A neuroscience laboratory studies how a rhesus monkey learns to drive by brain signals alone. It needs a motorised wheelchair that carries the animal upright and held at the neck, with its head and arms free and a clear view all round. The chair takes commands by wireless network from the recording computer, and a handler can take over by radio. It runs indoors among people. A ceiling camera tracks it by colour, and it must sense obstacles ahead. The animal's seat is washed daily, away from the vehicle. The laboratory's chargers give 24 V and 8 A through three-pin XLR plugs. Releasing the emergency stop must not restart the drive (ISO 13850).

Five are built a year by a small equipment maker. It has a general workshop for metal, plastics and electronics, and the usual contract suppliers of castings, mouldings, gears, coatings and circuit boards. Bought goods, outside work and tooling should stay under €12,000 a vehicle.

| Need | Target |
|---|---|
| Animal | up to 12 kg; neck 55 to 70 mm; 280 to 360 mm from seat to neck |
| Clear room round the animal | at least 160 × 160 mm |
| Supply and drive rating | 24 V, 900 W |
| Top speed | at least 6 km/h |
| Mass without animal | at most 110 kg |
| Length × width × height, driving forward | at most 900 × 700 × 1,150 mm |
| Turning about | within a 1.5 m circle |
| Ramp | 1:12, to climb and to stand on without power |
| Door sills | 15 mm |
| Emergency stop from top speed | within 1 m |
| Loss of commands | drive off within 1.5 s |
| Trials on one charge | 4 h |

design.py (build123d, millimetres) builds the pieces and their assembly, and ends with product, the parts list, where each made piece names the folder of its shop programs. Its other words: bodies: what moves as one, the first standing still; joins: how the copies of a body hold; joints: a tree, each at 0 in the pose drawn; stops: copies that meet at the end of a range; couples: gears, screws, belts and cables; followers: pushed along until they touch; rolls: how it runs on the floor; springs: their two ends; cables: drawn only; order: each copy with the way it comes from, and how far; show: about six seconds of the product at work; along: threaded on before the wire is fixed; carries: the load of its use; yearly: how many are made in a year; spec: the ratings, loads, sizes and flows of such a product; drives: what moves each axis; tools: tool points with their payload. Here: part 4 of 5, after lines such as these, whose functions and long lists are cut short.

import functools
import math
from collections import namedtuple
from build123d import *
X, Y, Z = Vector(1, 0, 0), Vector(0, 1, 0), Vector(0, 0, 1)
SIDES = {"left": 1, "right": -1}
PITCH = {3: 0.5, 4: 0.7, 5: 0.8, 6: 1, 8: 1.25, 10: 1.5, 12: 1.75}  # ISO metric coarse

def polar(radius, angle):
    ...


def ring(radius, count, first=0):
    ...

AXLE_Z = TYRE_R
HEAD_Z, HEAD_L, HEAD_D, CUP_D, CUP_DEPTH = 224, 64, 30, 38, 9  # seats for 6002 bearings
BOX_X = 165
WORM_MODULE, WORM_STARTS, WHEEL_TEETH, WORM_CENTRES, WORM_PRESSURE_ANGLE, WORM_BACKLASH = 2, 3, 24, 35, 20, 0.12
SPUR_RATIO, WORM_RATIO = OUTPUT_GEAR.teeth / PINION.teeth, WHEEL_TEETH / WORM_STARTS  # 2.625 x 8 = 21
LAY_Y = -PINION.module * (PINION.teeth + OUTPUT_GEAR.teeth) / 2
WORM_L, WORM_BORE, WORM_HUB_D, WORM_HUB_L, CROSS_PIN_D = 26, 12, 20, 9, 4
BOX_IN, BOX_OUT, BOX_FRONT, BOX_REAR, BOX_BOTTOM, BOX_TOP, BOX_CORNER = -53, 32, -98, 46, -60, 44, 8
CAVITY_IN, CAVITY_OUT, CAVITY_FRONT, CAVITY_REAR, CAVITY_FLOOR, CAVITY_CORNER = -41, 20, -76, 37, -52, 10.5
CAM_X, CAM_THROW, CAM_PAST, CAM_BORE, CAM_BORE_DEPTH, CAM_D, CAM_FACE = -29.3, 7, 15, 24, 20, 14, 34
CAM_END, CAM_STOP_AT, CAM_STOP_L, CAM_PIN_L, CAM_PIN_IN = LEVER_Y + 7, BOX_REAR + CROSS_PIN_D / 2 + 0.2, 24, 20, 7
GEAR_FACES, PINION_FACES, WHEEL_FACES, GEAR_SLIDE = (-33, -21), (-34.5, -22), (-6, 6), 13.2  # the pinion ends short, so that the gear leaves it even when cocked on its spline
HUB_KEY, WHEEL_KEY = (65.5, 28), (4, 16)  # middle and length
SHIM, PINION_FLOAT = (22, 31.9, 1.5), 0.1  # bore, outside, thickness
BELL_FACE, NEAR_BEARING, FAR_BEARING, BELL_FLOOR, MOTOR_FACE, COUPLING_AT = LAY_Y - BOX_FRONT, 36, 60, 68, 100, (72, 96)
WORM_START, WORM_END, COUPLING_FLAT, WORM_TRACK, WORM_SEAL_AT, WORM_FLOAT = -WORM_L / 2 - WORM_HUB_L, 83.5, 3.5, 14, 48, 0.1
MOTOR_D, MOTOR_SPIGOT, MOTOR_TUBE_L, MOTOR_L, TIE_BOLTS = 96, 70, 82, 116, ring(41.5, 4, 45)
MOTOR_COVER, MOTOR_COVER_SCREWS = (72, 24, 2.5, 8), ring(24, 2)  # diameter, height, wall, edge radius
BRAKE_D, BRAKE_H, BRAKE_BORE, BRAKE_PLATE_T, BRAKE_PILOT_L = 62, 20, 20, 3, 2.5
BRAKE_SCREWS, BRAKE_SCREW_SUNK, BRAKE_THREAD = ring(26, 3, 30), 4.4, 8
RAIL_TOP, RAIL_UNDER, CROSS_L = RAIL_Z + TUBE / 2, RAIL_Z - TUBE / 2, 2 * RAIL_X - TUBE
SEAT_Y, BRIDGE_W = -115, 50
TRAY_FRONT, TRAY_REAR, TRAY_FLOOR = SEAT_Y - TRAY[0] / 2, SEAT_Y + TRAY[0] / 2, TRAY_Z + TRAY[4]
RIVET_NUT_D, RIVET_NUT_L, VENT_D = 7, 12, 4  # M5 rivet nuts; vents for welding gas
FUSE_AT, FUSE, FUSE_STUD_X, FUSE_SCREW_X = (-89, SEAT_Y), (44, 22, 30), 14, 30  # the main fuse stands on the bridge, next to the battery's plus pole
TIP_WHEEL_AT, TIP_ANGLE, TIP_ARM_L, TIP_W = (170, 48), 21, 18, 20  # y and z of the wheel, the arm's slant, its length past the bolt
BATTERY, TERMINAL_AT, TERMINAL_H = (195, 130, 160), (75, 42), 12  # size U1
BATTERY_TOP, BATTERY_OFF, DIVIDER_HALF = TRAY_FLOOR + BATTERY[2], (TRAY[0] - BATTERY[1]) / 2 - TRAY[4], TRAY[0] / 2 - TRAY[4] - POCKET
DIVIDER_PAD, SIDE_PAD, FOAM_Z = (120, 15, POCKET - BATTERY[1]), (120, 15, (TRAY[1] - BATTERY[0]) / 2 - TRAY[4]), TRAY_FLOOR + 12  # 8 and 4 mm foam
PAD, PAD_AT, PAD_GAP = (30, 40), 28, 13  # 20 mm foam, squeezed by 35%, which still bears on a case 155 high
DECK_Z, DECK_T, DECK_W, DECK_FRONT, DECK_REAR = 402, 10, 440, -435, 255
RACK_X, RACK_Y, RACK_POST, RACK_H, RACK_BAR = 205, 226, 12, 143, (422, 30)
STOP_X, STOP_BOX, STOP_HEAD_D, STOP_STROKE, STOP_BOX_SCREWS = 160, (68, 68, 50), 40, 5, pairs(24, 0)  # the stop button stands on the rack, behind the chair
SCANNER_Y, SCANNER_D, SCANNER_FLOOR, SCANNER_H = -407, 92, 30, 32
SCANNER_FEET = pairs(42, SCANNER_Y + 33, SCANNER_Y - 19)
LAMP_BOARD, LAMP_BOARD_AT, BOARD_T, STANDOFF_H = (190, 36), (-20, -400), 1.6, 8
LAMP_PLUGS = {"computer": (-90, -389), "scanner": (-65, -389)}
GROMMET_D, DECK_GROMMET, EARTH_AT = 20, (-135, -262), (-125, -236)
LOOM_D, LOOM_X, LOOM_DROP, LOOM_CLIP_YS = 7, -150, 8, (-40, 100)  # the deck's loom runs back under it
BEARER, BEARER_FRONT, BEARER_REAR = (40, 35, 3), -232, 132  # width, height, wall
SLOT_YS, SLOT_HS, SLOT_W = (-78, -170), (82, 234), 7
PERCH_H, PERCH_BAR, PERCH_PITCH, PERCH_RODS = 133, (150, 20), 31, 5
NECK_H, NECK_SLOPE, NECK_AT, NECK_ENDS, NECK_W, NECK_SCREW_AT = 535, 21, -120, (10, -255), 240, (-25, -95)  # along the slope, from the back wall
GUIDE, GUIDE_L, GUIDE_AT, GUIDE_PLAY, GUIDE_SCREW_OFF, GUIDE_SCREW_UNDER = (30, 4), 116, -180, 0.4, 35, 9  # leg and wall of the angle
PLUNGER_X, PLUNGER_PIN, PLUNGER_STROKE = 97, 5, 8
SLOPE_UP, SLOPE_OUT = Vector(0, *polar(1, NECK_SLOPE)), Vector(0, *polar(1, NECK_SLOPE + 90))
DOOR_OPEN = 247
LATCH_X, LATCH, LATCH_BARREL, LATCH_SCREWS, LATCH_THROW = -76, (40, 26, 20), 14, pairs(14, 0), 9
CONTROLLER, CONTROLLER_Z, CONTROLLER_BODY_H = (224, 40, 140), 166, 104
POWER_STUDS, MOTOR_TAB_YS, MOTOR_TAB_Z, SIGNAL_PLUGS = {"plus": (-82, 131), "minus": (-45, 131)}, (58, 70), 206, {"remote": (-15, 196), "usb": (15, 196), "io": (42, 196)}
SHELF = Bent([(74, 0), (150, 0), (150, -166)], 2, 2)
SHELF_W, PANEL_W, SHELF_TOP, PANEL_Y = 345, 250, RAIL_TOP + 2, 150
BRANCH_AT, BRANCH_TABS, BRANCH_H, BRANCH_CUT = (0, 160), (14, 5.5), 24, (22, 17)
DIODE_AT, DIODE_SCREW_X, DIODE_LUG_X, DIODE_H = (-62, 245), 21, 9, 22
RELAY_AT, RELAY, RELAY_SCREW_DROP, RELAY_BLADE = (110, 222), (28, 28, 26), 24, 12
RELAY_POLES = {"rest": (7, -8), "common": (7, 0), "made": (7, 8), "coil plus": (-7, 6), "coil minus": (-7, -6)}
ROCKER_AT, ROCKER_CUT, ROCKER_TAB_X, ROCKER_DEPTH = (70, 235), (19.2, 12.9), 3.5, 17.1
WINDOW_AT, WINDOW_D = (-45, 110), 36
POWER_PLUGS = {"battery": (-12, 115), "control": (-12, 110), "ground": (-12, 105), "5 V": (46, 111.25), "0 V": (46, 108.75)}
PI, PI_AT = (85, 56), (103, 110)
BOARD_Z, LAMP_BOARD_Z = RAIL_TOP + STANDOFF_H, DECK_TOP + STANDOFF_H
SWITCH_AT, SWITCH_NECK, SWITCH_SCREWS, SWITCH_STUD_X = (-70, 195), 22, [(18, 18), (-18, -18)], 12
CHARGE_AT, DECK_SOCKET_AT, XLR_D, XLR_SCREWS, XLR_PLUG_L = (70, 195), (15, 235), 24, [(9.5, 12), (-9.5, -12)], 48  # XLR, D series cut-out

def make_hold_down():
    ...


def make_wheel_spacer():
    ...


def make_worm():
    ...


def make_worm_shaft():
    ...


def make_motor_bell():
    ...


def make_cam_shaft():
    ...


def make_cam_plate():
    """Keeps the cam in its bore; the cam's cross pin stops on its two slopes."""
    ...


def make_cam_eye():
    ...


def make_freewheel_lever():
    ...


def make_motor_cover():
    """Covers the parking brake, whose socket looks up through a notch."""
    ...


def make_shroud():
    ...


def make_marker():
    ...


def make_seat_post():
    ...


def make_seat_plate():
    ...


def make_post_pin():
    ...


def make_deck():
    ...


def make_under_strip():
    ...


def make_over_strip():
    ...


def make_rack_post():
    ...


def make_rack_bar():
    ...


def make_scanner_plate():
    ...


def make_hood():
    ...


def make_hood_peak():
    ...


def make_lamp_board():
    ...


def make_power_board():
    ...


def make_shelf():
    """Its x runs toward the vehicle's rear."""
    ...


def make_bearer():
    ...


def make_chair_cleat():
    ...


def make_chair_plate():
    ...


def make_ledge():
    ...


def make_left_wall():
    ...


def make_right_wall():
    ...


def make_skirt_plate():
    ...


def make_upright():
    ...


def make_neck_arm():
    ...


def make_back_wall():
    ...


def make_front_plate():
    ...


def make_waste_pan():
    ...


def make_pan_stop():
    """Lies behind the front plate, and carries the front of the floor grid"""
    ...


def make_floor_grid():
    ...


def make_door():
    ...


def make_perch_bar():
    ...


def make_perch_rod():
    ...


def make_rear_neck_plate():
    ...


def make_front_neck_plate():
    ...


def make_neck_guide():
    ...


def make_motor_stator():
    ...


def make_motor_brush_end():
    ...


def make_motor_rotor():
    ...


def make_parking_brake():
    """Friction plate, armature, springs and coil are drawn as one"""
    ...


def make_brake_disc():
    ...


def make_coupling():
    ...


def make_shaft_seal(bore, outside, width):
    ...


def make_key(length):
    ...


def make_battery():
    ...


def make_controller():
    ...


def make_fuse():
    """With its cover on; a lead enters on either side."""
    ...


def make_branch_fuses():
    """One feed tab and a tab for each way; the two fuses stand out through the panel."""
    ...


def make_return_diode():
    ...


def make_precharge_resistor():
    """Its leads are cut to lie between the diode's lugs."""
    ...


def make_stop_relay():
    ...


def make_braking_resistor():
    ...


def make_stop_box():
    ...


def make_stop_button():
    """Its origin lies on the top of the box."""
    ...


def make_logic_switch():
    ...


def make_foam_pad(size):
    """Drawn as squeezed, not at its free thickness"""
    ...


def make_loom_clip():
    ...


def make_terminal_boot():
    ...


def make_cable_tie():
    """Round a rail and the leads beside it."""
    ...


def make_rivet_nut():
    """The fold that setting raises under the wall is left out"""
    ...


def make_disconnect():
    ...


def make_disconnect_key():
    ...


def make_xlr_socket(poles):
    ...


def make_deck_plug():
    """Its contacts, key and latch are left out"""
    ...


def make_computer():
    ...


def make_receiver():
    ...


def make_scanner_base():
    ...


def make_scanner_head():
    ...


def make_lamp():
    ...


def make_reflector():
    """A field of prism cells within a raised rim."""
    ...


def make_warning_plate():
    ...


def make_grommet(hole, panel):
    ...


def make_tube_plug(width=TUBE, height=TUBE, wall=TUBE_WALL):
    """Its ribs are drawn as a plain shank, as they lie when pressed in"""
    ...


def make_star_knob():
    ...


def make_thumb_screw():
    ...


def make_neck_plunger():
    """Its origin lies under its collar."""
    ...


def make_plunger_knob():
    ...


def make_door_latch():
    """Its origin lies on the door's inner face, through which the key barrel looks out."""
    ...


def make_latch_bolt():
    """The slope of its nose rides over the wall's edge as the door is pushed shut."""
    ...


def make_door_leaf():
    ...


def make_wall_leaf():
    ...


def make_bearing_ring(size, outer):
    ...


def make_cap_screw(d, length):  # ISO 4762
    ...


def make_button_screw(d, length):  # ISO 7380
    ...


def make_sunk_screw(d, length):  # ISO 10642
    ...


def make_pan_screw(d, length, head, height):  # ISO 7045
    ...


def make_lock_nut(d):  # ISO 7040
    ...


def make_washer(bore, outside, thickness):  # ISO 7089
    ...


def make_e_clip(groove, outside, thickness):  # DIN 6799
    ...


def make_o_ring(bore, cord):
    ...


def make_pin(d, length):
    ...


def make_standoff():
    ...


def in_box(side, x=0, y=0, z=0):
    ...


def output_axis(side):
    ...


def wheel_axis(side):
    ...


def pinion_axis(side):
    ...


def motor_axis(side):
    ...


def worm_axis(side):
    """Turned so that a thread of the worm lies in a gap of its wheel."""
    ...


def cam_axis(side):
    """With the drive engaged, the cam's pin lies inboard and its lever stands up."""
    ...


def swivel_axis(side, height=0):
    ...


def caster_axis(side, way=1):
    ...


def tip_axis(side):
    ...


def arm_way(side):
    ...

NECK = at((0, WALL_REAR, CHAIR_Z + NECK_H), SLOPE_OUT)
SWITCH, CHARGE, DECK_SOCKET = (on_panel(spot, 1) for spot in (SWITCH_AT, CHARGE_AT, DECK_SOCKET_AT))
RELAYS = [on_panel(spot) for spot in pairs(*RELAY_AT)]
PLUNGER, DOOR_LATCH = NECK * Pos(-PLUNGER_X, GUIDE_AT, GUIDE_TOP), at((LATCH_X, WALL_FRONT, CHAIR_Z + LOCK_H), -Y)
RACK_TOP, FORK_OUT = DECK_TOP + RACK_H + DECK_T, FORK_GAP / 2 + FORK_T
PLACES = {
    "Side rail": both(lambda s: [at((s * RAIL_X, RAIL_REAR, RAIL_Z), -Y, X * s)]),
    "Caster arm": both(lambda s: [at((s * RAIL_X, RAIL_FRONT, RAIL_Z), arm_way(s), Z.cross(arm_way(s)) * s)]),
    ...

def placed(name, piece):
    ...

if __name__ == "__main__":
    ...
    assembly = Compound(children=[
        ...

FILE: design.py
        *placed("Worm wheel key", make_key(WHEEL_KEY[1])),  # Worm wheel key
        *placed("Wheel spacer", make_wheel_spacer()),  # Wheel spacer
        *placed("Pinion bearing inner", make_bearing_ring("6201", False)),  # Pinion bearing inner
        *placed("Pinion bearing outer", make_bearing_ring("6201", True)),  # Pinion bearing outer
        *placed("Pinion shim", make_washer(*SHIM)),  # Pinion shim
        *placed("Worm", make_worm()),  # Worm
        *placed("Worm shaft", make_worm_shaft()),  # Worm shaft
        *placed("Worm pin", make_pin(CROSS_PIN_D, WORM_HUB_D)),  # Worm pin
        *placed("Worm bearing inner", make_bearing_ring("6002", False)),  # Worm bearing inner
        *placed("Worm bearing outer", make_bearing_ring("6002", True)),  # Worm bearing outer
        *placed("Coupling bearing inner", make_bearing_ring("6001", False)),  # Coupling bearing inner
        *placed("Coupling bearing outer", make_bearing_ring("6001", True)),  # Coupling bearing outer
        *placed("Worm seal", make_shaft_seal(WORM_TRACK, 24, 7)),  # Worm seal
        *placed("Worm clip", make_e_clip(9, 18.5, 1.1)),  # Worm clip
        *placed("Motor bell", make_motor_bell()),  # Motor bell
        *placed("Bell seal", make_o_ring(37, 2)),  # Bell seal
        *placed("Bell screw", make_cap_screw(5, 25)),  # Bell screw
        *placed("Coupling", make_coupling()),  # Coupling
        *placed("Motor stator", make_motor_stator()),  # Motor stator
        *placed("Motor brush end", make_motor_brush_end()),  # Motor brush end
        *placed("Motor rotor", make_motor_rotor()),  # Motor rotor
        *placed("Tie bolt", make_cap_screw(5, 120)),  # Tie bolt
        *placed("Parking brake", make_parking_brake()),  # Parking brake
        *placed("Brake disc", make_brake_disc()),  # Brake disc
        *placed("Brake screw", make_cap_screw(4, 25)),  # Brake screw
        *placed("Motor cover", make_motor_cover()),  # Motor cover
        *placed("Motor cover screw", make_button_screw(4, 10)),  # Motor cover screw
        *placed("Cam shaft", make_cam_shaft()),  # Cam shaft
        *placed("Cam pin", make_pin(5, CAM_PIN_L)),  # Cam pin
        *placed("Cam stop pin", make_pin(CROSS_PIN_D, CAM_STOP_L)),  # Cam stop pin
        *placed("Cam plate", make_cam_plate()),  # Cam plate
        *placed("Cam plate screw", make_button_screw(5, 16)),  # Cam plate screw
        *placed("Cam seal", make_o_ring(21, 1.5)),  # Cam seal
        *placed("Cam eye", make_cam_eye()),  # Cam eye
        *placed("Eye screw", make_button_screw(5, 16)),  # Eye screw
        *placed("Eye nut", make_lock_nut(5)),  # Eye nut
        *placed("Freewheel lever", make_freewheel_lever()),  # Freewheel lever
        *placed("Lever clip", make_e_clip(7, 14, 0.9)),  # Lever clip
        *placed("Battery", make_battery()),  # Battery
        *placed("Terminal boot", make_terminal_boot()),  # Terminal boot
        *placed("Hold down", make_hold_down()),  # Hold down
        *placed("Battery pad", make_foam_pad((*PAD, PAD_GAP))),  # Battery pad
        *placed("Divider pad", make_foam_pad(DIVIDER_PAD)),  # Divider pad
        *placed("Side pad", make_foam_pad(SIDE_PAD)),  # Side pad
        *placed("Cross rivet nut", make_rivet_nut()),  # Cross rivet nut
        *placed("Rail rivet nut", make_rivet_nut()),  # Rail rivet nut
        *placed("Bridge rivet nut", make_rivet_nut()),  # Bridge rivet nut
        *placed("Cable tie", make_cable_tie()),  # Cable tie
        *placed("Hold down screw", make_button_screw(5, 16)),  # Hold down screw
        *placed("Controller", make_controller()),  # Controller
        *placed("Controller stud", make_pin(5, 15)),  # Controller stud
        *placed("Controller nut", make_lock_nut(5)),  # Controller nut
        *placed("Shelf", make_shelf()),  # Shelf
        *placed("Shelf screw", make_button_screw(5, 16)),  # Shelf screw
        *placed("Shelf grommet", make_grommet(WINDOW_D, SHELF.t)),  # Shelf grommet
        *placed("Shelf standoff", make_standoff()),  # Shelf standoff
        *placed("Power board", make_power_board()),  # Power board
        *placed("Computer", make_computer()),  # Computer
        *placed("Board screw", make_pan_screw(2.5, 6, 5, 2.1)),  # Board screw
        *placed("Main fuse", make_fuse()),  # Main fuse
        *placed("Fuse screw", make_button_screw(5, 16)),  # Fuse screw
        *placed("Branch fuses", make_branch_fuses()),  # Branch fuses
        *placed("Return diode", make_return_diode()),  # Return diode
        *placed("Precharge resistor", make_precharge_resistor()),  # Precharge resistor
        *placed("Stop relay", make_stop_relay()),  # Stop relay
        *placed("Braking resistor", make_braking_resistor()),  # Braking resistor
        *placed("Panel screw", make_button_screw(5, 16)),  # Panel screw
        *placed("Panel nut", make_lock_nut(5)),  # Panel nut
        *placed("Logic switch", make_logic_switch()),  # Logic switch
        *placed("Warning plate", make_warning_plate()),  # Warning plate
        *placed("Disconnect", make_disconnect()),  # Disconnect
        *placed("Disconnect key", make_disconnect_key()),  # Disconnect key
        *placed("Disconnect screw", make_button_screw(5, 12)),  # Disconnect screw
        *placed("Charge socket", make_xlr_socket(3)),  # Charge socket
        *placed("Deck socket", make_xlr_socket(10)),  # Deck socket
        *placed("Socket screw", make_button_screw(3, 8)),  # Socket screw
        *placed("Deck plug", make_deck_plug()),  # Deck plug
        *placed("Shroud", make_shroud()),  # Shroud
        *placed("Shroud washer", make_washer(6.4, 12, 1.6)),  # Shroud washer
        *placed("Shroud screw", make_button_screw(6, 16)),  # Shroud screw
        *placed("Reflector", make_reflector()),  # Reflector
        *placed("Marker", make_marker()),  # Marker
        *placed("Seat post", make_seat_post()),  # Seat post
        *placed("Seat plate", make_seat_plate()),  # Seat plate
        *placed("Post pin", make_post_pin()),  # Post pin
        *placed("Deck", make_deck()),  # Deck
        *placed("Deck grommet", make_grommet(GROMMET_D, DECK_T)),  # Deck grommet
        *placed("Loom clip", make_loom_clip()),  # Loom clip
        *placed("Earth screw", make_button_screw(4, 8)),  # Earth screw
        *placed("Under strip", make_under_strip()),  # Under strip
        *placed("Over strip", make_over_strip()),  # Over strip
        *placed("Long strip screw", make_button_screw(5, 30)),  # Long strip screw
        *placed("Short strip screw", make_button_screw(5, 20)),  # Short strip screw
        *placed("Rack post", make_rack_post()),  # Rack post
        *placed("Rack bar", make_rack_bar()),  # Rack bar
        *placed("Rack foot screw", make_button_screw(5, 20)),  # Rack foot screw
        *placed("Rack bar screw", make_button_screw(5, 20)),  # Rack bar screw
        *placed("Rear marker", make_marker()),  # Rear marker
        *placed("Receiver", make_receiver()),  # Receiver
        *placed("Stop box", make_stop_box()),  # Stop box
        *placed("Stop button", make_stop_button()),  # Stop button
        *placed("Stop box screw", make_button_screw(4, 16)),  # Stop box screw
        *placed("Scanner plate", make_scanner_plate()),  # Scanner plate
        *placed("Scanner plate screw", make_button_screw(4, 10)),  # Scanner plate screw
        *placed("Scanner base", make_scanner_base()),  # Scanner base
        *placed("Scanner head", make_scanner_head()),  # Scanner head
        *placed("Scanner screw", make_sunk_screw(3, 10)),  # Scanner screw
        *placed("Hood", make_hood()),  # Hood
        *placed("Hood peak", make_hood_peak()),  # Hood peak
        *placed("Hood screw", make_button_screw(4, 12)),  # Hood screw
        *placed("Lamp standoff", make_standoff()),  # Lamp standoff
        *placed("Lamp board", make_lamp_board()),  # Lamp board
        *placed("Lamp board screw", make_pan_screw(2.5, 6, 5, 2.1)),  # Lamp board screw
        *placed("Lamp", make_lamp()),  # Lamp
        *placed("Bearer", make_bearer()),  # Bearer
        *placed("Bearer plug", make_tube_plug(*BEARER)),  # Bearer plug
        *placed("Bearer rivet nut", make_rivet_nut()),  # Bearer rivet nut
        *placed("Seat bolt", make_cap_screw(8, 25)),  # Seat bolt
        *placed("Chair plate", make_chair_plate()),  # Chair plate
        *placed("Chair cleat", make_chair_cleat()),  # Chair cleat
        *placed("Cleat screw", make_cap_screw(5, 35)),  # Cleat screw
        *placed("Chair screw", make_button_screw(5, 25)),  # Chair screw
        *placed("Ledge", make_ledge()),  # Ledge
        *placed("Ledge screw", make_sunk_screw(5, 20)),  # Ledge screw
        *placed("Left wall", make_left_wall()),  # Left wall
        *placed("Right wall", make_right_wall()),  # Right wall
        *placed("Skirt plate", make_skirt_plate()),  # Skirt plate
        *placed("Skirt screw", make_button_screw(5, 25)),  # Skirt screw
        *placed("Upright", make_upright()),  # Upright
        *placed("Upright screw", make_button_screw(5, 20)),  # Upright screw
        *placed("Neck arm", make_neck_arm()),  # Neck arm
        *placed("Back wall", make_back_wall()),  # Back wall
        *placed("Back screw", make_button_screw(5, 20)),  # Back screw
        *placed("Front plate", make_front_plate()),  # Front plate
        *placed("Front screw", make_button_screw(5, 20)),  # Front screw
        *placed("Pan stop", make_pan_stop()),  # Pan stop
        *placed("Stop screw", make_button_screw(5, 20)),  # Stop screw
        *placed("Waste pan", make_waste_pan()),  # Waste pan
        *placed("Pan thumb screw", make_thumb_screw()),  # Pan thumb screw
        *placed("Floor grid", make_floor_grid()),  # Floor grid
        *placed("Floor screw", make_button_screw(5, 20)),  # Floor screw
        *placed("Perch bar", make_perch_bar()),  # Perch bar
        *placed("Perch rod", make_perch_rod()),  # Perch rod
        *placed("Star knob", make_star_knob()),  # Star knob
        *placed("Rear neck plate", make_rear_neck_plate()),  # Rear neck plate
        *placed("Front neck plate", make_front_neck_plate()),  # Front neck plate
        *placed("Neck screw", make_button_screw(5, 20)),  # Neck screw
        *placed("Neck guide", make_neck_guide()),  # Neck guide
        *placed("Guide screw", make_button_screw(5, 12)),  # Guide screw
        *placed("Neck plunger", make_neck_plunger()),  # Neck plunger
        *placed("Plunger knob", make_plunger_knob()),  # Plunger knob
        *placed("Door", make_door()),  # Door
        *placed("Door leaf", make_door_leaf()),  # Door leaf
        *placed("Wall leaf", make_wall_leaf()),  # Wall leaf
        *placed("Door leaf screw", make_button_screw(4, 10)),  # Door leaf screw
        *placed("Wall leaf screw", make_button_screw(4, 10)),  # Wall leaf screw
        *placed("Door latch", make_door_latch()),  # Door latch
        *placed("Latch bolt", make_latch_bolt()),  # Latch bolt
        *placed("Latch screw", make_button_screw(4, 16)),  # Latch screw
        *placed("Door peg", make_cap_screw(5, 12)),  # Door peg
    ])


# ---------------------------------------------------------------- the product
def copies(*names, side=0):
    """The copies of these pieces: all of them, or those on one side."""
    found = []
    for name in names:
        every = [f"{name}-{k + 1}" for k in range(len(PLACES[name]))]
        found += {0: every, 1: every[:len(every) // 2], -1: every[len(every) // 2:]}[side]
    return found


def one(name, side):
    return copies(name, side=side)[0]


def xyz(point):
    return [round(value, 3) for value in (point.position if isinstance(point, Location) else Vector(point))]


def made(material, finish, *names):
    return {name: {"folder": name.lower().replace(" ", "_").replace("-", "_"), "material": material, "finish": finish} for name in names}


def bought(what, material, finish, grams, **more):
    return {"bought": what, "material": material, "finish": finish, "grams": grams, **more}


def threads(d, spots, start, end, male=False):
    return [{"male": male, "d": d, "pitch": PITCH[d], "from": [x, y, start], "to": [x, y, end]} for x, y in spots]


def put(names, way=Z, travel=40):
    return {"put": names if isinstance(names, list) else [names], "from": xyz(way), "travel": travel}


def led_in(name, *moves):
    return {"put": [name], "path": [xyz(move) for move in moves]}


def first(name):
    return {"put": [name]}


def group(name, *steps):
    return {"group": name, "steps": list(steps)}


def bearings(kind, side):
    return [list(rings) for rings in zip(copies(f"{kind} bearing inner", side=side), copies(f"{kind} bearing outer", side=side))]


def joined(how, these, those):
    """Joins copy to copy in turn; where there are fewer of those, each takes an equal share of these."""
    return [[copy, those[k * len(those) // len(these)], how] for k, copy in enumerate(these)]


def hinge(name, on, place, axis, **more):
    return {"name": name, "type": "hinge", "on": on, "moves": name, "at": xyz(place), "axis": xyz(axis), **more}


def slide(name, on, place, axis, span, **more):
    return hinge(name, on, place, axis, range=span, **more) | {"type": "slide"}


def cable(d, colour, *corners):
    """A lead on the frame that runs from corner to corner, with bends of three and a half diameters' radius."""
    points = [Vector(corner) for corner in corners]
    ways = [(b - a).normalized() for a, b in zip(points, points[1:])]
    through = [(points[0], ways[0])]
    for point, before, after in zip(points[1:], ways, ways[1:]):
        reach = max(3.5 * d * math.tan(math.radians(before.get_angle(after)) / 2), d)
        through += [(point - before * reach, before), (point + after * reach, after)]
    return {"d": d, "finish": f"{colour} rubber", "through": [["frame", xyz(point), xyz(way)] for point, way in [*through, (points[-1], ways[-1])]]}


STANDARD = {
    "BEARING 6001": ["Coupling bearing inner", "Coupling bearing outer"],
    "BEARING 6002": ["Swivel bearing inner", "Swivel bearing outer", "Worm bearing inner", "Worm bearing outer"],
    "BEARING 608": ["Caster bearing inner", "Caster bearing outer"],
    "BEARING 6201": ["Pinion bearing inner", "Pinion bearing outer"],
    "BEARING 6204": ["Output bearing inner", "Output bearing outer"],
    "DIN6799 7": ["Lever clip"],
    "DIN6799 9": ["Worm clip"],
    "ISO7040 M12": ["Stem nut", "Hub nut"],
    "ISO7040 M5": ["Caster hub nut", "Controller nut", "Panel nut", "Eye nut"],
    "ISO7040 M8": ["Anti-tip nut", "Footrest nut", "Axle nut"],
    "ISO10642 M3x10": ["Scanner screw"],
    "ISO10642 M5x20": ["Ledge screw"],
    "ISO2338 4x20": ["Worm pin"],
    "ISO2338 4x24": ["Cam stop pin"],
    "ISO2338 5x20": ["Cam pin"],
    "ISO4017 M8x45": ["Footrest bolt"],
    "ISO4017 M8x65": ["Anti-tip bolt"],
    "ISO4762 M4x25": ["Brake screw"],
    "ISO4762 M4x45": ["Rim screw"],
    "ISO4762 M5x12": ["Door peg"],
    "ISO4762 M5x120": ["Tie bolt"],
    "ISO4762 M5x20": ["Outer cover screw", "Lid screw"],
    "ISO4762 M5x25": ["Bell screw"],
    "ISO4762 M5x35": ["Caster hub screw", "Cleat screw"],
    "ISO4762 M8x25": ["Seat bolt"],
    "ISO4762 M8x30": ["Mount bolt"],
    "ISO7045 M2.5x6": ["Board screw", "Lamp board screw"],
    "ISO7089 M12": ["Hub washer"],
    "ISO7089 M6": ["Shroud washer"],
    "ISO7089 M8": ["Anti-tip washer"],
    "ISO7380 M3x8": ["Socket screw"],
    "ISO7380 M4x10": ["Motor cover screw", "Scanner plate screw", "Door leaf screw", "Wall leaf screw"],
    "ISO7380 M4x12": ["Hood screw"],
    "ISO7380 M4x16": ["Stop box screw", "Latch screw"],
    "ISO7380 M4x8": ["Earth screw"],
    "ISO7380 M5x12": ["Disconnect screw", "Guide screw"],
    "ISO7380 M5x16": ["Inner cover screw", "Hold down screw", "Shelf screw", "Fuse screw", "Panel screw", "Cam plate screw", "Eye screw"],
    "ISO7380 M5x20": ["Short strip screw", "Rack foot screw", "Rack bar screw", "Upright screw", "Back screw", "Front screw", "Stop screw", "Floor screw", "Neck screw"],
    "ISO7380 M5x25": ["Skirt screw", "Chair screw"],
    "ISO7380 M5x30": ["Long strip screw"],
    "ISO7380 M6x16": ["Shroud screw"],
    "LED 5": ["Lamp"],
    "ORING 21x1.5": ["Cam seal"],
    "ORING 37x2": ["Bell seal"],
    "STANDOFF M2.5x8": ["Shelf standoff", "Lamp standoff"],
    "STUD M5x15": ["Controller stud"],
    "SWITCH rocker": ["Logic switch"],
}
MOTOR = "brushed permanent-magnet wheelchair motor 24 V 450 W 2900 rpm, with suppression capacitors"
PARKING_BRAKE = "spring-applied electromagnetic brake 1.2 N m, released by 24 V 6.7 W, 12 mm D bore, with coil diode and keyed 2-pin plug"
SCANNER = "360 degree laser scanner 5 V 2 W with its motor"
DISCONNECT = "battery disconnect switch 48 V 200 A with detent and red key"
PIANO_HINGE = "continuous hinge 230 long, 1.5 mm stainless"
WORM_SET = "matched worm gear set 8:1, module 2, 35 centres"
STOP_BUTTON = "latching mushroom stop button 40 in its box, normally closed contact 24 V 2 A"
SLAM_LATCH = "sprung slam latch with key release, 9 throw"
INDEX_PLUNGER = "sprung indexing plunger M10 with 5 mm pin, 8 stroke, and a safety catch that must be pressed before it can be pulled"
BRIGHT = ["Ledge screw", "Skirt screw", "Upright screw", "Back screw", "Front screw", "Stop screw", "Floor screw", "Neck screw", "Guide screw", "Latch screw", "Door leaf screw", "Wall leaf screw", "Door peg"]

PIECES = {
    **made("structural steel S355", "black paint", "Side rail", "Caster arm", "Head tube", "Cross tube", "Seat bridge", "Seat socket", "Gearbox post", "Gearbox plate", "Anti-tip arm",
           "Footrest post", "Footrest socket", "Footrest bar", "Footrest strut", "Fork crown", "Fork leg", "Seat post", "Seat plate"),
    **made("mild steel S235", "black paint", "Battery tray", "Battery divider", "Front shroud post", "Rear shroud post", "Footrest cheek", "Hold down", "Shelf", "Cam plate"),
    **made("alloy steel 42CrMo4", "black paint", "Stem"),
    **made("mild steel S235", "#e8c018 paint", "Freewheel lever"),
    **made("steel C45", "#c0281e paint", "Post pin"),
    **made("stainless steel 303", "stainless steel", "Anti-tip sleeve", "Stem spacer", "Stem washer", "Inner spacer", "Axle spacer", "Wheel spacer", "Cam shaft"),
    **made("alloy steel 42CrMo4", "blackened steel", "Output shaft", "Output gear", "Pinion shaft", "Worm shaft", "Hub collar"),
    **made("spring steel", "steel", "Clutch spring"),
    **made("aluminium 6061-T6", "#18181a paint", "Wheel hub", "Left housing", "Right housing", "Inner cover", "Outer cover", "Lid", "Motor bell", "Deck", "Under strip", "Over strip",
           "Rack post", "Rack bar", "Scanner plate", "Bearer", "Chair cleat"),
    **made("aluminium 6061-T6", "chrome", "Rim"),
    **made("aluminium 6061-T6", "aluminium", "Chair plate", "Ledge", "Skirt plate", "Upright", "Neck arm", "Neck guide", "Front plate", "Pan stop", "Perch bar", "Perch rod"),
    **made("aluminium 5052-H32", "#18181a paint", "Hood", "Hood peak"),
    **made("PC", "clear", "Left wall", "Right wall", "Back wall", "Floor grid", "Door", "Rear neck plate", "Front neck plate"),
    **made("acetal (POM)", "black plastic", "Caster hub", "Caster rim", "Anti-tip wheel", "Cam eye", "Waste pan"),
    **made("PA12", "black plastic", "Motor cover"),
    **made("ABS", "#101834 plastic", "Shroud"),
    **made("acrylic", "#e8d020 plastic", "Marker"),
    **made("card", "grey plastic", "Lid gasket", "Cover gasket"),  # gasket paper
    **made("FR4", "green plastic", "Lamp board", "Power board"),
    **{name: {"bought": what} | ({"finish": "stainless steel"} if name in BRIGHT else {}) for what, names in STANDARD.items() for name in names},
    "Rear marker": {"folder": "marker", "material": "acrylic", "finish": "#e8d020 plastic"},
    "Lamp": {"bought": "LED 5", "finish": "#30f090 plastic"},
    "Drive tyre": bought("foam-filled wheelchair tyre 305 x 84", "rubber", "#8a8880 rubber", 2100),
    "Caster tyre": bought("solid polyurethane caster tyre 200 x 60", "rubber", "#8a8880 rubber", 750),
    "Axle bolt": bought("hexagon bolt ISO 4014 M8 x 100, 8.8", "steel", "zinc steel", 45, threads=threads(8, [(0, 0)], -78, -100, True)),
    "Motor stator": bought(MOTOR, "steel", "black paint", 2300),
    "Motor brush end": bought(MOTOR, "aluminium", "aluminium", 450, threads=threads(4, BRAKE_SCREWS, MOTOR_L, MOTOR_L - 10)),
    "Motor rotor": bought(MOTOR, "steel", "copper", 1750),
    "Parking brake": bought(PARKING_BRAKE, "steel", "blackened steel", 330, threads=threads(4, MOTOR_COVER_SCREWS, BRAKE_H, BRAKE_H - BRAKE_THREAD)),
    "Brake disc": bought(PARKING_BRAKE, "steel", "steel", 30),
    "Worm": bought(f"{WORM_SET}: case-hardened and ground worm, 3 starts, right hand", "case-hardening steel 16MnCr5", "steel", 65),
    "Worm wheel": bought(f"{WORM_SET}: throated CuSn12 wheel, 24 teeth", "phosphor bronze", "bronze", 195),
    "Coupling": bought("rubber motor coupling 32 x 24 with steel hubs, 10 mm D bores, 8 N m", "steel", "black rubber", 70),
    "Hub key": bought("parallel key DIN 6885 A 5 x 5 x 28", "steel", "steel", 5),
    "Worm wheel key": bought("parallel key DIN 6885 A 5 x 5 x 16", "steel", "steel", 3),
    "Pinion shim": bought("shim ring DIN 988 22 x 32 x 1.5, picked in steps of 0.1", "steel", "steel", 5),
    "Output seal": bought("radial shaft seal DIN 3760 20 x 35 x 7 NBR", "rubber NBR", "black rubber", 9),
    "Worm seal": bought("radial shaft seal DIN 3760 14 x 24 x 7 NBR", "rubber NBR", "black rubber", 4),
    **{name: bought("ribbed plug for 25 x 25 x 2 tube", "LDPE", "black plastic", 4) for name in ("Rail plug", "Anti-tip plug", "Footrest plug")},
    "Bearer plug": bought("ribbed plug for 40 x 35 x 3 tube", "LDPE", "black plastic", 8),
    "Battery": bought("sealed lead-acid battery 12 V 36 Ah, size U1", "ABS", "dark grey plastic", 11000),
    "Terminal boot": bought("battery terminal boot for 16 mm2 lead", "rubber EPDM", "black rubber", 4),
    "Battery pad": bought("self-adhesive closed-cell foam pad 30 x 40, 20 thick when free", "foam", "black rubber", 2),
    "Divider pad": bought("self-adhesive closed-cell foam strip 120 x 15, 8 thick when free", "foam", "black rubber", 2),
    "Side pad": bought("self-adhesive closed-cell foam strip 120 x 15, 4 thick when free", "foam", "black rubber", 1),
    "Loom clip": bought("self-adhesive cable clip for 7 mm", "PA6", "black plastic", 2),
    "Cable tie": bought("cable tie 4.8 x 200", "PA6", "black plastic", 1),
    **{name: bought("flush rivet nut M5 for a 7 mm hole", "steel", "zinc steel", 2, threads=threads(5, [(0, 0)], -4, -RIVET_NUT_L)) for name in ("Cross rivet nut", "Rail rivet nut", "Bridge rivet nut", "Bearer rivet nut")},
    "Branch fuses": bought("two-way panel holder with blade fuses 32 V 5 A and 10 A", "PA6", "black plastic", 25),
    "Return diode": bought("Schottky diode module 100 V 80 A with insulated base", "PA6", "black plastic", 45),
    "Precharge resistor": bought("wire-wound resistor 1 kilohm 2 W", "steel", "grey paint", 2),
    "Stop relay": bought("changeover relay 24 V 2 W with coil diode, contacts 80 A made and 60 A at rest", "PA6", "black plastic", 50),
    "Braking resistor": bought("aluminium-housed wire-wound resistor 0.27 ohm 50 W", "aluminium", "aluminium", 45),
    "Stop box": bought(STOP_BUTTON, "PC", "#e8c018 plastic", 120, threads=threads(4, STOP_BOX_SCREWS, 0, 8)),
    "Stop button": bought(STOP_BUTTON, "PA6", "#c0281e plastic", 20),
    "Controller": bought("two-channel brushed motor controller 24 V 2 x 50 A with USB, radio, inhibit and latching stop inputs and a 1 A enable output", "aluminium", "blackened steel", 1400),
    "Computer": bought("Raspberry Pi single-board computer 5 V 1.2 A with wireless network", "FR4", "green plastic", 50),
    "Main fuse": bought("bolt-down fuse 32 V 100 A in its covered holder", "PA6", "black plastic", 60),
    "Disconnect": bought(DISCONNECT, "PA6", "black plastic", 140, threads=threads(5, SWITCH_SCREWS, 0, -12)),
    "Disconnect key": bought(DISCONNECT, "PA6", "#c0281e plastic", 15),
    "Charge socket": bought("3-pin XLR charge socket 24 V 8 A, D series", "zinc", "black plastic", 25, threads=threads(3, XLR_SCREWS, 0, -6)),
    "Deck socket": bought("10-pin XLR socket 50 V 3 A, D series", "zinc", "black plastic", 30, threads=threads(3, XLR_SCREWS, 0, -6)),
    "Deck plug": bought("10-pin latching XLR cable plug 50 V 3 A", "zinc", "black plastic", 35),
    "Receiver": bought("2.4 GHz radio receiver 5 V with built-in aerial", "ABS", "black plastic", 18),
    "Scanner base": bought(SCANNER, "ABS", "black plastic", 110, threads=threads(3, [(x, y - SCANNER_Y) for x, y in SCANNER_FEET], 0, 8)),
    "Scanner head": bought(SCANNER, "ABS", "black plastic", 80),
    "Reflector": bought("self-adhesive amber reflector 52 mm", "acrylic", "#c8500c plastic", 12),
    "Warning plate": bought("self-adhesive engraved warning plate 50 x 40: no brake with the lever down, never on a slope", "acrylic", "#e8c018 plastic", 2),
    "Shelf grommet": bought("grommet for a 36 mm hole", "rubber EPDM", "black rubber", 4),
    "Deck grommet": bought("grommet for a 20 mm hole, 10 mm panel", "rubber EPDM", "black rubber", 4),
    "Star knob": bought("star knob 36 with M6 x 20 stud", "PA6", "black plastic", 20, threads=threads(6, [(0, 0)], 0, -20, True)),
    "Pan thumb screw": bought("knurled thumb screw DIN 464 M5 x 20", "stainless steel 303", "stainless steel", 16, threads=threads(5, [(0, 0)], 0, -20, True)),
    "Neck plunger": bought(INDEX_PLUNGER, "stainless steel 303", "stainless steel", 14, threads=threads(10, [(0, 0)], 0, -GUIDE[1], True)),
    "Plunger knob": bought(INDEX_PLUNGER, "stainless steel 303", "black plastic", 12),
    "Door latch": bought(SLAM_LATCH, "zinc", "stainless steel", 70, threads=threads(4, LATCH_SCREWS, 0, -7)),
    "Latch bolt": bought(SLAM_LATCH, "stainless steel 303", "stainless steel", 18),
    "Door leaf": bought(PIANO_HINGE, "stainless steel 304", "stainless steel", 85),
    "Wall leaf": bought(PIANO_HINGE, "stainless steel 304", "stainless steel", 125),
}

BODIES = {"frame": ["Seat bridge-1"], "scanner": ["Scanner head-1"], "disconnect": ["Disconnect key-1"], "stop": ["Stop button-1"],
          "door": copies("Door", "Door leaf", "Door leaf screw", "Door latch", "Latch screw"), "door lock": ["Latch bolt-1"],
          "neck plate": ["Front neck plate-1"], "neck lock": ["Plunger knob-1"], "perch": copies("Perch bar", "Perch rod", "Star knob")}
PERCH_RANGE = [SLOT_HS[0] - PERCH_H - (SLOT_W - 6) / 2, SLOT_HS[1] - PERCH_H + (SLOT_W - 6) / 2]
NECK_OUT, CAM_TURN = NECK_AT - GUIDE_AT + GUIDE_L / 2 + 2, 180 + 2 * CAM_PAST
JOINTS = [
    hinge("scanner", "frame", PLACES["Scanner head"][0], Z),
    hinge("disconnect", "frame", SWITCH, Y, range=[0, 90], holds_by=["Disconnect key-1", "Disconnect-1"]),
    slide("stop", "frame", PLACES["Stop button"][0], -Z, [0, STOP_STROKE], holds_by=["Stop button-1", "Stop box-1"]),
    hinge("door", "frame", PLACES["Door leaf"][0], Z, range=[0, DOOR_OPEN], after={"door lock": LATCH_THROW}, holds_by="hand"),
    slide("door lock", "door", DOOR_LATCH, X, [0, LATCH_THROW], holds_by=["Latch bolt-1", "Door latch-1"]),
    slide("neck lock", "frame", PLUNGER, SLOPE_OUT, [0, PLUNGER_STROKE], holds_by=["Plunger knob-1", "Neck plunger-1"]),
    slide("neck plate", "frame", NECK * Pos(0, GUIDE_AT), -SLOPE_UP, [0, NECK_OUT], after={"neck lock": PLUNGER_STROKE}, comes_out=True, holds_by=["Plunger knob-1", "Front neck plate-1"]),
    slide("perch", "frame", PLACES["Perch rod"][2], Z, PERCH_RANGE, holds_by=["Star knob-1", "Left wall-1"]),  # the knobs' own turn is no joint
]
STOPS = [{"joint": "door", "at": 0, "between": ["Door-1", "Right wall-1"]}, {"joint": "door", "at": DOOR_OPEN, "between": ["Door-1", "Star knob-2"]},
         {"joint": "neck plate", "at": 0, "between": ["Front neck plate-1", "Rear neck plate-1"]},
         *[{"joint": "perch", "at": end, "between": ["Star knob-1", "Left wall-1"]} for end in PERCH_RANGE]]
COUPLES, FOLLOWERS, SPRINGS, DRIVES = [], [], [], []
for hand, s in SIDES.items():
    BODIES |= {
        f"{hand} wheel": copies("Output shaft", "Output bearing inner", "Clutch spring", "Hub collar", "Hub key", "Wheel hub", "Rim", "Drive tyre", "Rim screw", "Hub washer", "Hub nut", side=s),
        f"{hand} gear": copies("Output gear", side=s),
        f"{hand} pinion": copies("Pinion shaft", "Pinion bearing inner", "Worm wheel", "Worm wheel key", "Wheel spacer", side=s),
        f"{hand} rotor": copies("Worm", "Worm shaft", "Worm pin", "Worm bearing inner", "Coupling bearing inner", "Worm clip", "Coupling", "Motor rotor", "Brake disc", side=s),
        f"{hand} freewheel": copies("Cam shaft", "Cam pin", "Cam stop pin", "Cam seal", "Freewheel lever", "Lever clip", side=s),
        f"{hand} swivel": copies("Fork crown", "Fork leg", "Stem", "Swivel bearing inner", "Stem spacer", "Stem washer", "Stem nut", "Caster bearing inner", "Inner spacer", "Axle spacer", "Axle bolt", "Axle nut", side=s),
        f"{hand} caster": copies("Caster hub", "Caster rim", "Caster tyre", "Caster hub screw", "Caster hub nut", "Caster bearing outer", side=s),
        f"{hand} anti-tip": copies("Anti-tip wheel", side=s),
    }
    JOINTS += [
        hinge(f"{hand} wheel", "frame", wheel_axis(s), X),
        slide(f"{hand} gear", f"{hand} wheel", output_axis(s), X * s, [0, GEAR_SLIDE]),
        hinge(f"{hand} pinion", "frame", pinion_axis(s), X),
        hinge(f"{hand} rotor", "frame", motor_axis(s), -Y),
        # Thrown, the cam stands past centre and the clutch spring holds it on its stop; engaged, it is unloaded and its seal's drag holds it. Only the seal is named
        hinge(f"{hand} freewheel", "frame", cam_axis(s) * Pos(0, 0, BOX_REAR), Y * s, range=[0, CAM_TURN], holds_by=[one("Cam seal", s), f"{hand.capitalize()} housing-1"]),
        hinge(f"{hand} swivel", "frame", swivel_axis(s, HEAD_Z), Z),
        hinge(f"{hand} caster", f"{hand} swivel", caster_axis(s), X),
        hinge(f"{hand} anti-tip", "frame", tip_axis(s), X),
    ]
    STOPS += [{"joint": f"{hand} freewheel", "at": end, "between": [one("Cam stop pin", s), one("Cam plate", s)]} for end in (0, CAM_TURN)]
    COUPLES += [{"follows": f"{hand} pinion", "drive": f"{hand} wheel", "ratio": -SPUR_RATIO, "between": [one("Pinion shaft", s), one("Output gear", s)]},
                {"follows": f"{hand} rotor", "drive": f"{hand} pinion", "ratio": WORM_RATIO, "between": [one("Worm", s), one("Worm wheel", s)]}]
    FOLLOWERS += [{"joint": f"{hand} gear", "between": [one("Output gear", s), one("Cam pin", s)], "toward": -1}]
    SPRINGS += [{"copy": one("Clutch spring", s), "from": [f"{hand} gear", xyz(in_box(s, GEAR_FACES[1]))], "to": [f"{hand} wheel", xyz(in_box(s, CAVITY_OUT))]}]
    DRIVES += [{"joint": f"{hand} wheel", "by": [one("Motor stator", s), one("Motor rotor", s)], "rated": 24, "peak": 55, "speed": 830, "brake": True}]
DRIVES += [{"joint": "scanner", "by": ["Scanner base-1", "Scanner head-1"], "rated": 0.01, "peak": 0.03, "speed": 1980, "brake": False}]

JOINS = [
    # MIG welds
    *joined("weld", copies("Side rail"), copies("Seat bridge")),
    *[[cross, rail, "weld"] for cross in copies("Cross tube") for rail in copies("Side rail")],
    *joined("weld", copies("Caster arm"), copies("Side rail")),
    *joined("weld", copies("Head tube"), copies("Caster arm")),
    *joined("weld", copies("Seat socket"), copies("Seat bridge")),
    *joined("weld", copies("Front shroud post", "Rear shroud post"), copies("Cross tube")),
    *joined("weld", copies("Gearbox post"), copies("Side rail")),
    *joined("weld", copies("Gearbox post"), copies("Gearbox plate")),
    *joined("weld", copies("Cross tube", "Battery divider", "Footrest post"), copies("Battery tray")),
    *joined("weld", copies("Footrest post"), ["Cross tube-1"]),
    *joined("weld", copies("Anti-tip arm"), copies("Side rail")),
    *joined("weld", copies("Footrest bar", "Footrest strut"), copies("Footrest socket")),
    *joined("weld", copies("Fork leg"), copies("Fork crown")),
    *joined("weld", copies("Stem"), copies("Fork crown")),
    *joined("weld", copies("Seat post"), copies("Seat plate")),
    # Bearings and seals
    *joined("press", copies("Swivel bearing outer"), copies("Head tube")),
    *joined("press", copies("Caster bearing outer"), copies("Caster hub")),
    *joined("press", copies("Output bearing inner"), copies("Output shaft")),
    *joined("press", copies("Pinion bearing inner"), copies("Pinion shaft")),
    *[join for name in ("Worm bearing inner", "Coupling bearing inner") for join in joined("press", copies(name), copies("Worm shaft"))],
    *joined("press", copies("Output seal"), copies("Outer cover")),
    *joined("press", copies("Worm seal"), copies("Motor bell")),
    # Pins, plugs and fittings
    *joined("press", copies("Worm pin", "Cam pin", "Cam stop pin"), copies("Worm shaft", "Cam shaft", "Cam shaft")),
    *joined("press", copies("Rail plug", "Anti-tip plug"), copies("Side rail", "Anti-tip arm")),

    *joined("press", copies("Footrest plug"), copies("Footrest bar", "Footrest socket", "Footrest socket", "Footrest post")),
    *joined("press", copies("Bearer plug"), copies("Bearer")),
    *joined("press", copies("Terminal boot"), copies("Battery")),
    *joined("crimp", copies("Cross rivet nut", "Rail rivet nut"), copies("Cross tube", "Side rail")),
    *joined("crimp", copies("Bridge rivet nut"), copies("Seat bridge")),
    *joined("crimp", copies("Bearer rivet nut"), copies("Bearer")),
    *joined("tie", copies("Cable tie"), copies("Side rail")),
    *joined("snap", copies("Logic switch"), copies("Shelf")),
    *joined("press", copies("Deck plug"), copies("Deck socket")),  # its contacts grip and its latch catches
    # The studs and standoffs are self-clinching.
    *joined("press", copies("Controller stud"), copies("Battery tray")),
    *joined("press", copies("Shelf standoff"), copies("Shelf")),
    *joined("press", copies("Lamp standoff"), copies("Scanner plate")),
    # Perch, lamps and resistor
    *[[rod, bar, "press"] for rod in copies("Perch rod") for bar in copies("Perch bar")],
    *joined("solder", copies("Lamp"), copies("Lamp board")),
    *joined("solder", copies("Precharge resistor"), copies("Return diode")),
    # acrylic foam tape
    *joined("glue", copies("Reflector", "Marker"), copies("Shroud")),
    *joined("glue", copies("Rear marker", "Receiver"), copies("Rack bar")),
    *joined("glue", copies("Hood peak"), copies("Hood")),
    *joined("glue", copies("Battery pad"), copies("Hold down")),
    *joined("glue", copies("Divider pad"), copies("Battery divider")),
    *joined("glue", copies("Side pad"), copies("Battery tray")),
    *joined("glue", copies("Loom clip"), copies("Deck")),
    *joined("glue", copies("Warning plate"), copies("Shelf")),
    # The gearboxes' and brakes' screws are set with medium threadlocker, which also seals their tapped holes;
    # each gearbox takes 150 g of grease that suits bronze. Neither is listed
]


def gearmotor_steps(hand, side):
    out, these = X * side, functools.partial(copies, side=side)
    output, pinion, worm, coupling = (bearings(kind, side) for kind in ("Output", "Pinion", "Worm", "Coupling"))
    gaskets, shims = these("Cover gasket"), these("Pinion shim")
    across_worm, across_cam = Plane(worm_axis(side)).x_dir, Plane(cam_axis(side)).x_dir
    return [
        group(f"{hand} worm", first(one("Worm shaft", side)), put(worm[0], -Y, 55), put(these("Worm"), Y), put(these("Worm pin"), across_worm, 25)),
        group(f"{hand} worm cartridge", first(one("Motor bell", side)), put(these("Worm seal"), Y), put(f"@{hand} worm", Y, 60), put(coupling[0], -Y, 45),
              led_in(one("Worm clip", side), across_worm * -15, Y * -40), put(these("Bell seal"), Y, 80)),
        group(f"{hand} output shaft", first(one("Output shaft", side)), put(output[0], -out, 20)),
        group(f"{hand} keyed pinion", first(one("Pinion shaft", side)), put(pinion[0], -out, 20), put(these("Worm wheel key"), Plane(pinion_axis(side)).x_dir, 20)),
        group(f"{hand} sealed cover", first(one("Outer cover", side)), put(these("Output seal"), -out, 20)),
        group(f"{hand} cam", first(one("Cam shaft", side)), put(these("Cam pin"), -Y, 20), put(these("Cam seal"), Y, 150), put(these("Cam stop pin"), across_cam, 25)),
        # One hand holds each gear through the open top while the other brings its shaft in.
        # The outboard bearings are pressed on with the shafts' inner ends on an anvil; the covers and shims then locate the bearings.
        group(f"{hand} gearmotor", first(f"{hand.capitalize()} housing-1"), put(f"@{hand} worm cartridge", -Y, 90), put(these("Bell screw"), -Y, 60),
              put(these("Output gear"), Z, 90), put(f"@{hand} output shaft", -out, 165), put(these("Worm wheel"), Z, 80), put(f"@{hand} keyed pinion", -out, 95),
              put(these("Clutch spring"), out, 130), put(output[1], out, 90), put(these("Wheel spacer"), out), put(pinion[1], out, 30),
              put(shims[0], -out, 10), put(gaskets[0], -out, 10), put(these("Inner cover"), -out, 20), put(these("Inner cover screw"), -out, 25),
              put(shims[1], out, 10), put(gaskets[1], out, 80), put(f"@{hand} sealed cover", out, 80), put(these("Outer cover screw"), out, 30),
              put(f"@{hand} cam", Y), put(these("Cam plate"), -Z, 30), put(these("Cam plate screw"), Y, 20),
              put(these("Lid gasket"), Z, 10), put(these("Lid")), put(these("Lid screw"), Z, 30), put(these("Coupling"), -Y),
              put(these("Motor stator", "Motor brush end", "Motor rotor"), -Y), put(these("Tie bolt"), -Y, 140),
              put(these("Parking brake", "Brake disc"), -Y, 20), put(these("Brake screw"), -Y), put(these("Motor cover"), -Y, 30), put(these("Motor cover screw"), -Y)),
        put(f"@{hand} gearmotor", -Z, 180), put(these("Mount bolt"), Z, 90),
    ]


def lever_steps(hand, side):
    return [put(one("Freewheel lever", side), Y, 20), put(one("Lever clip", side), -Plane(cam_axis(side)).x_dir, 20)]


def wheel_steps(hand, side):
    out, these = X * side, functools.partial(copies, side=side)
    swivel, caster, spacers = bearings("Swivel", side), bearings("Caster", side), these("Axle spacer")
    washers = these("Anti-tip washer")
    return [
        group(f"{hand} drive wheel", first(one("Wheel hub", side)), put(these("Drive tyre"), out, 60), put(these("Rim"), out, 60), put(these("Rim screw"), -out, 60)),
        put(these("Hub collar"), out, 60), put(these("Hub key"), -Y, 20), put(f"@{hand} drive wheel", out, 80), put(these("Hub washer"), out, 70), put(these("Hub nut"), out, 70),
        group(f"{hand} caster wheel", first(one("Caster hub", side)), put(caster[1], -out, 30), put(these("Inner spacer"), out, 45), put(caster[0], out, 30),
              put(these("Caster tyre"), -out, 60), put(these("Caster rim"), -out), put(these("Caster hub screw"), out, 55), put(these("Caster hub nut"), -out, 30), put(spacers[0], out), put(spacers[1], -out)),
        group(f"{hand} caster", first(one("Fork crown", side)), put(these("Fork leg"), -Z), put(these("Stem"), Z, 20), put(f"@{hand} caster wheel", -Z, 150), put(these("Axle bolt"), out, 110), put(these("Axle nut"), -out, 25)),
        put(swivel[0], -Z, 20), put(these("Stem spacer"), Z, 65), put(swivel[1], Z, 20), put(f"@{hand} caster", -Z, 100), put(these("Stem washer"), Z, 30), put(these("Stem nut"), Z, 30),
        put(these("Anti-tip sleeve"), out), put(these("Anti-tip wheel"), out), put(washers[0], out), put(these("Anti-tip bolt"), out, 70), put(washers[1], -out, 20), put(these("Anti-tip nut"), -out, 20),
    ]


def chair_side_steps(hand, side):
    out, these = X * side, functools.partial(copies, side=side)
    return [put(f"{hand.capitalize()} wall-1", out), put(these("Skirt plate"), out), put(these("Skirt screw"), out), put(these("Upright"), out), put(these("Neck arm"), Z), put(these("Upright screw"), out),
            put(these("Neck guide"), out), put(these("Guide screw"), out)]


def on_both_sides(steps):
    return [step for hand, side in SIDES.items() for step in steps(hand, side)]


ORDER = [
    first("Seat bridge-1"),
    *on_both_sides(lambda hand, s: [put(one("Side rail", s), X * s), put(one("Caster arm", s), arm_way(s)), put(one("Head tube", s), arm_way(s))]),
    put(copies("Cross tube")), put(copies("Seat socket", "Front shroud post", "Rear shroud post")), put(copies("Gearbox post", "Anti-tip arm"), -Z), put(copies("Gearbox plate"), -Z),
    group("tray", first("Battery tray-1"), put("Battery divider-1", Z, 200)), put("@tray", -Z, 80), put("Footrest post-1", -Y),
    put(copies("Cross rivet nut", "Rail rivet nut", "Bridge rivet nut"), Z, 20), put(copies("Controller stud"), -Y, 20), put(copies("Rail plug"), Y, 20), put(copies("Anti-tip plug"), Vector(0, *polar(1, TIP_ANGLE - 90)), 20), put("Footrest plug-4", -Z, 20),
    group("footrest", first("Footrest socket-1"), put("Footrest bar-1", -Y), put("Footrest strut-1", Y), put("Footrest plug-1", -Y, 20), put("Footrest plug-2", Z, 20), put("Footrest plug-3", -Z, 20)),
    put("@footrest", -Y), put("Footrest cheek-1", X), put("Footrest cheek-2", -X), put(copies("Footrest bolt"), -X, 55), put(copies("Footrest nut"), X, 25),
    *on_both_sides(gearmotor_steps), *on_both_sides(wheel_steps),
    put("Controller-1", Y, 80), put(copies("Controller nut"), Y, 60), {"put": copies("Cable tie"), "in_place": "tied"},
    put("Divider pad-1", -Y, 20), put("Divider pad-2", Y, 20), *[put(copies("Side pad", side=s), -X * s, 20) for s in SIDES.values()],
    put(copies("Battery"), Z, 330), put(copies("Terminal boot"), Z, 30), put("Main fuse-1"), put(copies("Fuse screw")),
    *[step for strap, pad in zip(copies("Hold down"), copies("Battery pad")) for step in (group(f"padded {strap}", first(strap), put(pad, -Z, 20)), put(f"@padded {strap}", Z, 60))],
    put(copies("Hold down screw"), Z, 25),
    group("bypass", first("Return diode-1"), put("Precharge resistor-1", -Y, 20)),
    group("electrics", first("Shelf-1"), put(copies("Shelf standoff"), -Z, 20), put("Shelf grommet-1", Z, 20), put("Logic switch-1", Y, 30), put(copies("Power board", "Computer")), put(copies("Board screw"), Z, 20),
          put("@bypass", -Y, 100), put(copies("Branch fuses", "Stop relay", "Braking resistor"), -Y, 100), put(copies("Panel screw"), Y, 20), put(copies("Panel nut"), -Y, 100),
          put(copies("Disconnect", "Charge socket", "Deck socket"), -Y, 100), put("Disconnect key-1", Y) | {"turn": {"at": xyz(SWITCH), "axis": xyz(Y), "angle": 90}},
          put(copies("Disconnect screw", "Socket screw", "Warning plate"), Y, 20)),
    put("@electrics", Z, 200), put(copies("Shelf screw"), Z, 25),
    put(copies("Cam eye"), Y), put(copies("Eye screw"), Y, 20), put(copies("Eye nut"), -Y, 15), *on_both_sides(lever_steps),
    group("shroud", first("Shroud-1"), put(copies("Marker"), Z, 20), *[put(one("Reflector", s), X * s, 60) for s in SIDES.values()]),
    put("@shroud", Z, 220), put(copies("Shroud washer"), Z), put(copies("Shroud screw"), Z, 50),
    group("seat post", first("Seat plate-1"), put("Seat post-1", -Z)), put("@seat post", Z, 130),
    group("lamps", first("Lamp board-1"), put(copies("Lamp"), Z, 20)),
    group("scanner", first("Scanner plate-1"), put(copies("Lamp standoff"), -Z, 20), put("@lamps"), put(copies("Lamp board screw"), Z, 20),
          put(copies("Scanner base", "Scanner head")), put(copies("Scanner screw"), -Z, 20)),
    group("rack bar", first("Rack bar-1"), put(copies("Stop box", "Stop button")), put(copies("Stop box screw"), -Z, 25)),
    group("deck", first("Deck-1"), put(copies("Under strip", "Loom clip"), -Z), put(copies("Over strip", "Rack post", "Deck grommet", "Earth screw")), put(copies("Long strip screw", "Short strip screw")),
          put(copies("Rack foot screw"), -Z), put("@rack bar"), put(copies("Rack bar screw", "Receiver", "Rear marker")),
          put("@scanner"), put(copies("Scanner plate screw"), Z, 25), put("Hood-1", Z, 80), put(copies("Hood screw"), Z, 25), put("Hood peak-1", Z, 20)),
    put("@deck"), put(copies("Bearer")), *[put(copies("Bearer rivet nut", side=s), X * s, 20) for s in SIDES.values()], put(copies("Bearer plug")[::2], -Y, 20), put(copies("Bearer plug")[1::2], Y, 20),
    put(copies("Seat bolt"), Z, 70), put("Post pin-1", -Y, 330), put("Deck plug-1", Y),
    # The chair is built complete, and comes off for washing with its four side screws.
    group("perch", first("Perch bar-2"), put(copies("Perch rod"), X, 20), put("Perch bar-1", X, 20)),
    group("door", first("Door-1"), put(copies("Door latch", "Latch bolt"), Y), put(copies("Latch screw"), -Y, 25), put(copies("Wall leaf", "Door leaf"), -Y, 60), put(copies("Door leaf screw"), -Y, 20)),
    group("chair", first("Chair plate-1"), put(copies("Ledge")), put(copies("Ledge screw"), -Z, 30), put(copies("Chair cleat"), -Z), put(copies("Cleat screw"), -Z, 45),
          *on_both_sides(chair_side_steps), put("Back wall-1", Y), put(copies("Back screw"), Y), put("Pan stop-1", -Y, 20), put("Front plate-1", -Y, 20), put(copies("Front screw", "Stop screw"), -Y, 30),
          put("Waste pan-1", Y, 240), put(copies("Pan thumb screw"), Y, 30), put("Floor grid-1", -Y, 230), put(copies("Floor screw"), Z, 30),
          put("@perch", -Y, 200), *[put(copies("Star knob", side=s), X * s, 30) for s in SIDES.values()],
          put("Rear neck plate-1", SLOPE_OUT), put(copies("Neck screw"), SLOPE_OUT), put("Front neck plate-1", -SLOPE_UP, NECK_OUT + 10), put(copies("Neck plunger", "Plunger knob"), SLOPE_OUT),
          led_in("@door", X * 12, Y * -60), put(copies("Wall leaf screw"), X, 20), put("Door peg-1", -Y, 30)),
    put("@chair", Z, 60), *[put(copies("Chair screw", side=s), X * s, 30) for s in SIDES.values()],
]

# Supply rails
#   24 V battery rail: two 12 V 36 Ah blocks in series, 16 mm2 leads, and a covered 100 A fuse 70 mm from the plus pole. A 6 mm2 lead feeds the two
#     branch fuses, which are changed from outside: 10 A for the charge socket (8 A), and 5 A for the logic switch.
#   24 V drive rail: behind the manual disconnect, the service isolator; 100 A at most. Straight across the disconnect, on 6 mm2 leads, lie the
#     precharge resistor and the 80 A diode that returns braking current to the battery.
#   24 V control rail: behind the logic switch and a 2 A fuse on the power board, for the controller's logic and the stop loop, 0.9 A in all. Nothing else feeds it.
#   5 V 2 A logic rail: behind the logic switch, from the power board's second 2 A fuse and its converter.
# Loads and inputs
#   Left and right motor: controller channels 1 and 2, limited to 50 A each, a 6 mm2 pair each, through that side's stop relay. No wheel encoders.
#     The controller ramps the speed at 1.5 m/s2 at most; the casters would lift at 3.5. It limits reversing to 0.3 m/s.
#   Left and right parking brake: 0.28 A each, a 0.5 mm2 pair each from the coil tabs of that side's stop relay to the brake's plug.
#   Stop loop, 0.73 A: control rail, stop button, both relay coils and both brake coils in parallel, and the controller's 1 A enable output,
#     which opens on a fault, on loss of the drive rail, or after 1 s without a command to move.
#     The button, the logic switch, a blown fuse or a pulled deck plug drops the relays, which part the motors from the controller
#     and close each through its 0.27 ohm braking resistor: 46 A at top speed, on rest contacts of 60 A.
#     That stops the vehicle from 2.2 m/s in 0.8 m. The brakes lose their current with the relays, and their springs then hold it still.
#     A 0.5 mm2 lead from the right relay's coil plus goes to the controller's latching stop input: once the loop has opened, both channels and the enable output
#     stay off until the operator resets them from the computer, so freeing the button or plugging in the deck starts nothing.
#     The freewheel levers part the wheels from the braked motors, for pushing it on the level.
#   Charge socket: plus, minus, and the third pin to the controller's inhibit input, which bars driving while a charger is plugged in.
#   Computer: 5 V pair from the power board; takes commands by wireless network and passes them to the controller by the USB lead.
#   Deck loom: ten cores that part at the deck plug. Four take 5 V and two pulse channels between the controller and the radio receiver; four take 5 V
#     and serial data from the computer to the lamp board, and on to the scanner; two go to the stop button.
#   Chair: two bonding leads to the deck.
POSTS_Z, FRONT_POLE_Y, REAR_POLE_Y, POLE_X = BATTERY_TOP + TERMINAL_H, SEAT_Y - BATTERY_OFF + TERMINAL_AT[1], SEAT_Y + BATTERY_OFF - TERMINAL_AT[1], TERMINAL_AT[0]
FUSE_IN, FUSE_OUT = (Vector(FUSE_AT[0] + way * FUSE_STUD_X, FUSE_AT[1] - way * FUSE[1] / 2, RAIL_TOP + 18) for way in (1, -1))
SWITCH_IN, SWITCH_OUT = (Vector(SWITCH_AT[0] + way * SWITCH_STUD_X, PANEL_Y - 38, SWITCH_AT[1]) for way in (1, -1))
PLUS, MINUS = (Vector(x, TRAY_REAR + CONTROLLER[1] + 7, z) for x, z in POWER_STUDS.values())
REMOTE, USB, IO = (Vector(x, TRAY_REAR + CONTROLLER[1] + 14, z) for x, z in SIGNAL_PLUGS.values())
PLUG = {name: Vector(*spot, BOARD_Z + BOARD_T) for name, spot in POWER_PLUGS.items()} | {name: Vector(*spot, LAMP_BOARD_Z + BOARD_T) for name, spot in LAMP_PLUGS.items()}
PI_TOP, WINDOW, BRUSH_BOX = Vector(*PI_AT, BOARD_Z + BOARD_T), Vector(*WINDOW_AT, 0), Vector(BOX_X, LAY_Y - MOTOR_FACE - MOTOR_TUBE_L - 14, AXLE_Z - WORM_CENTRES + MOTOR_D / 2 + 3)
ROCKER_IN, ROCKER_OUT = (Vector(ROCKER_AT[0] + way * ROCKER_TAB_X, PANEL_Y + SHELF.t - ROCKER_DEPTH, ROCKER_AT[1]) for way in (-1, 1))
CATHODE, ANODE = (Vector(DIODE_AT[0] + way * DIODE_LUG_X, PANEL_Y - DIODE_H, DIODE_AT[1]) for way in (1, -1))
FEED_TAB, LOGIC_TAB, CHARGE_TAB = (Vector(BRANCH_AT[0] + x * BRANCH_TABS[0], PANEL_Y - BRANCH_H, BRANCH_AT[1] + z * BRANCH_TABS[1]) for x, z in ((-1, 0), (1, 1), (1, -1)))
CHARGE_INHIBIT, CHARGE_PLUS, CHARGE_MINUS = ((CHARGE * Pos(*pin, -32)).position for pin in ring(5, 3, -90))
DECK_PINS, LOOM_END = [(DECK_SOCKET * Pos(*pin, -32)).position for pin in ring(5, 10, -90)], DECK_SOCKET.position + Y * XLR_PLUG_L
DECK_EYE, LOOM_START = Vector(DECK_GROMMET), Vector(LOOM_X, -205, DECK_Z - LOOM_DROP)
STOP_GLAND = Vector(STOP_X, RACK_Y + STOP_BOX[1] / 2, RACK_TOP + 15)


def high(point, z, x=0, y=0):
    return Vector(point.X + x, point.Y + y, z)


def blade(side, pole):
    return (RELAYS[side < 0] * Pos(*RELAY_POLES[pole], RELAY[2] + RELAY_BLADE)).position
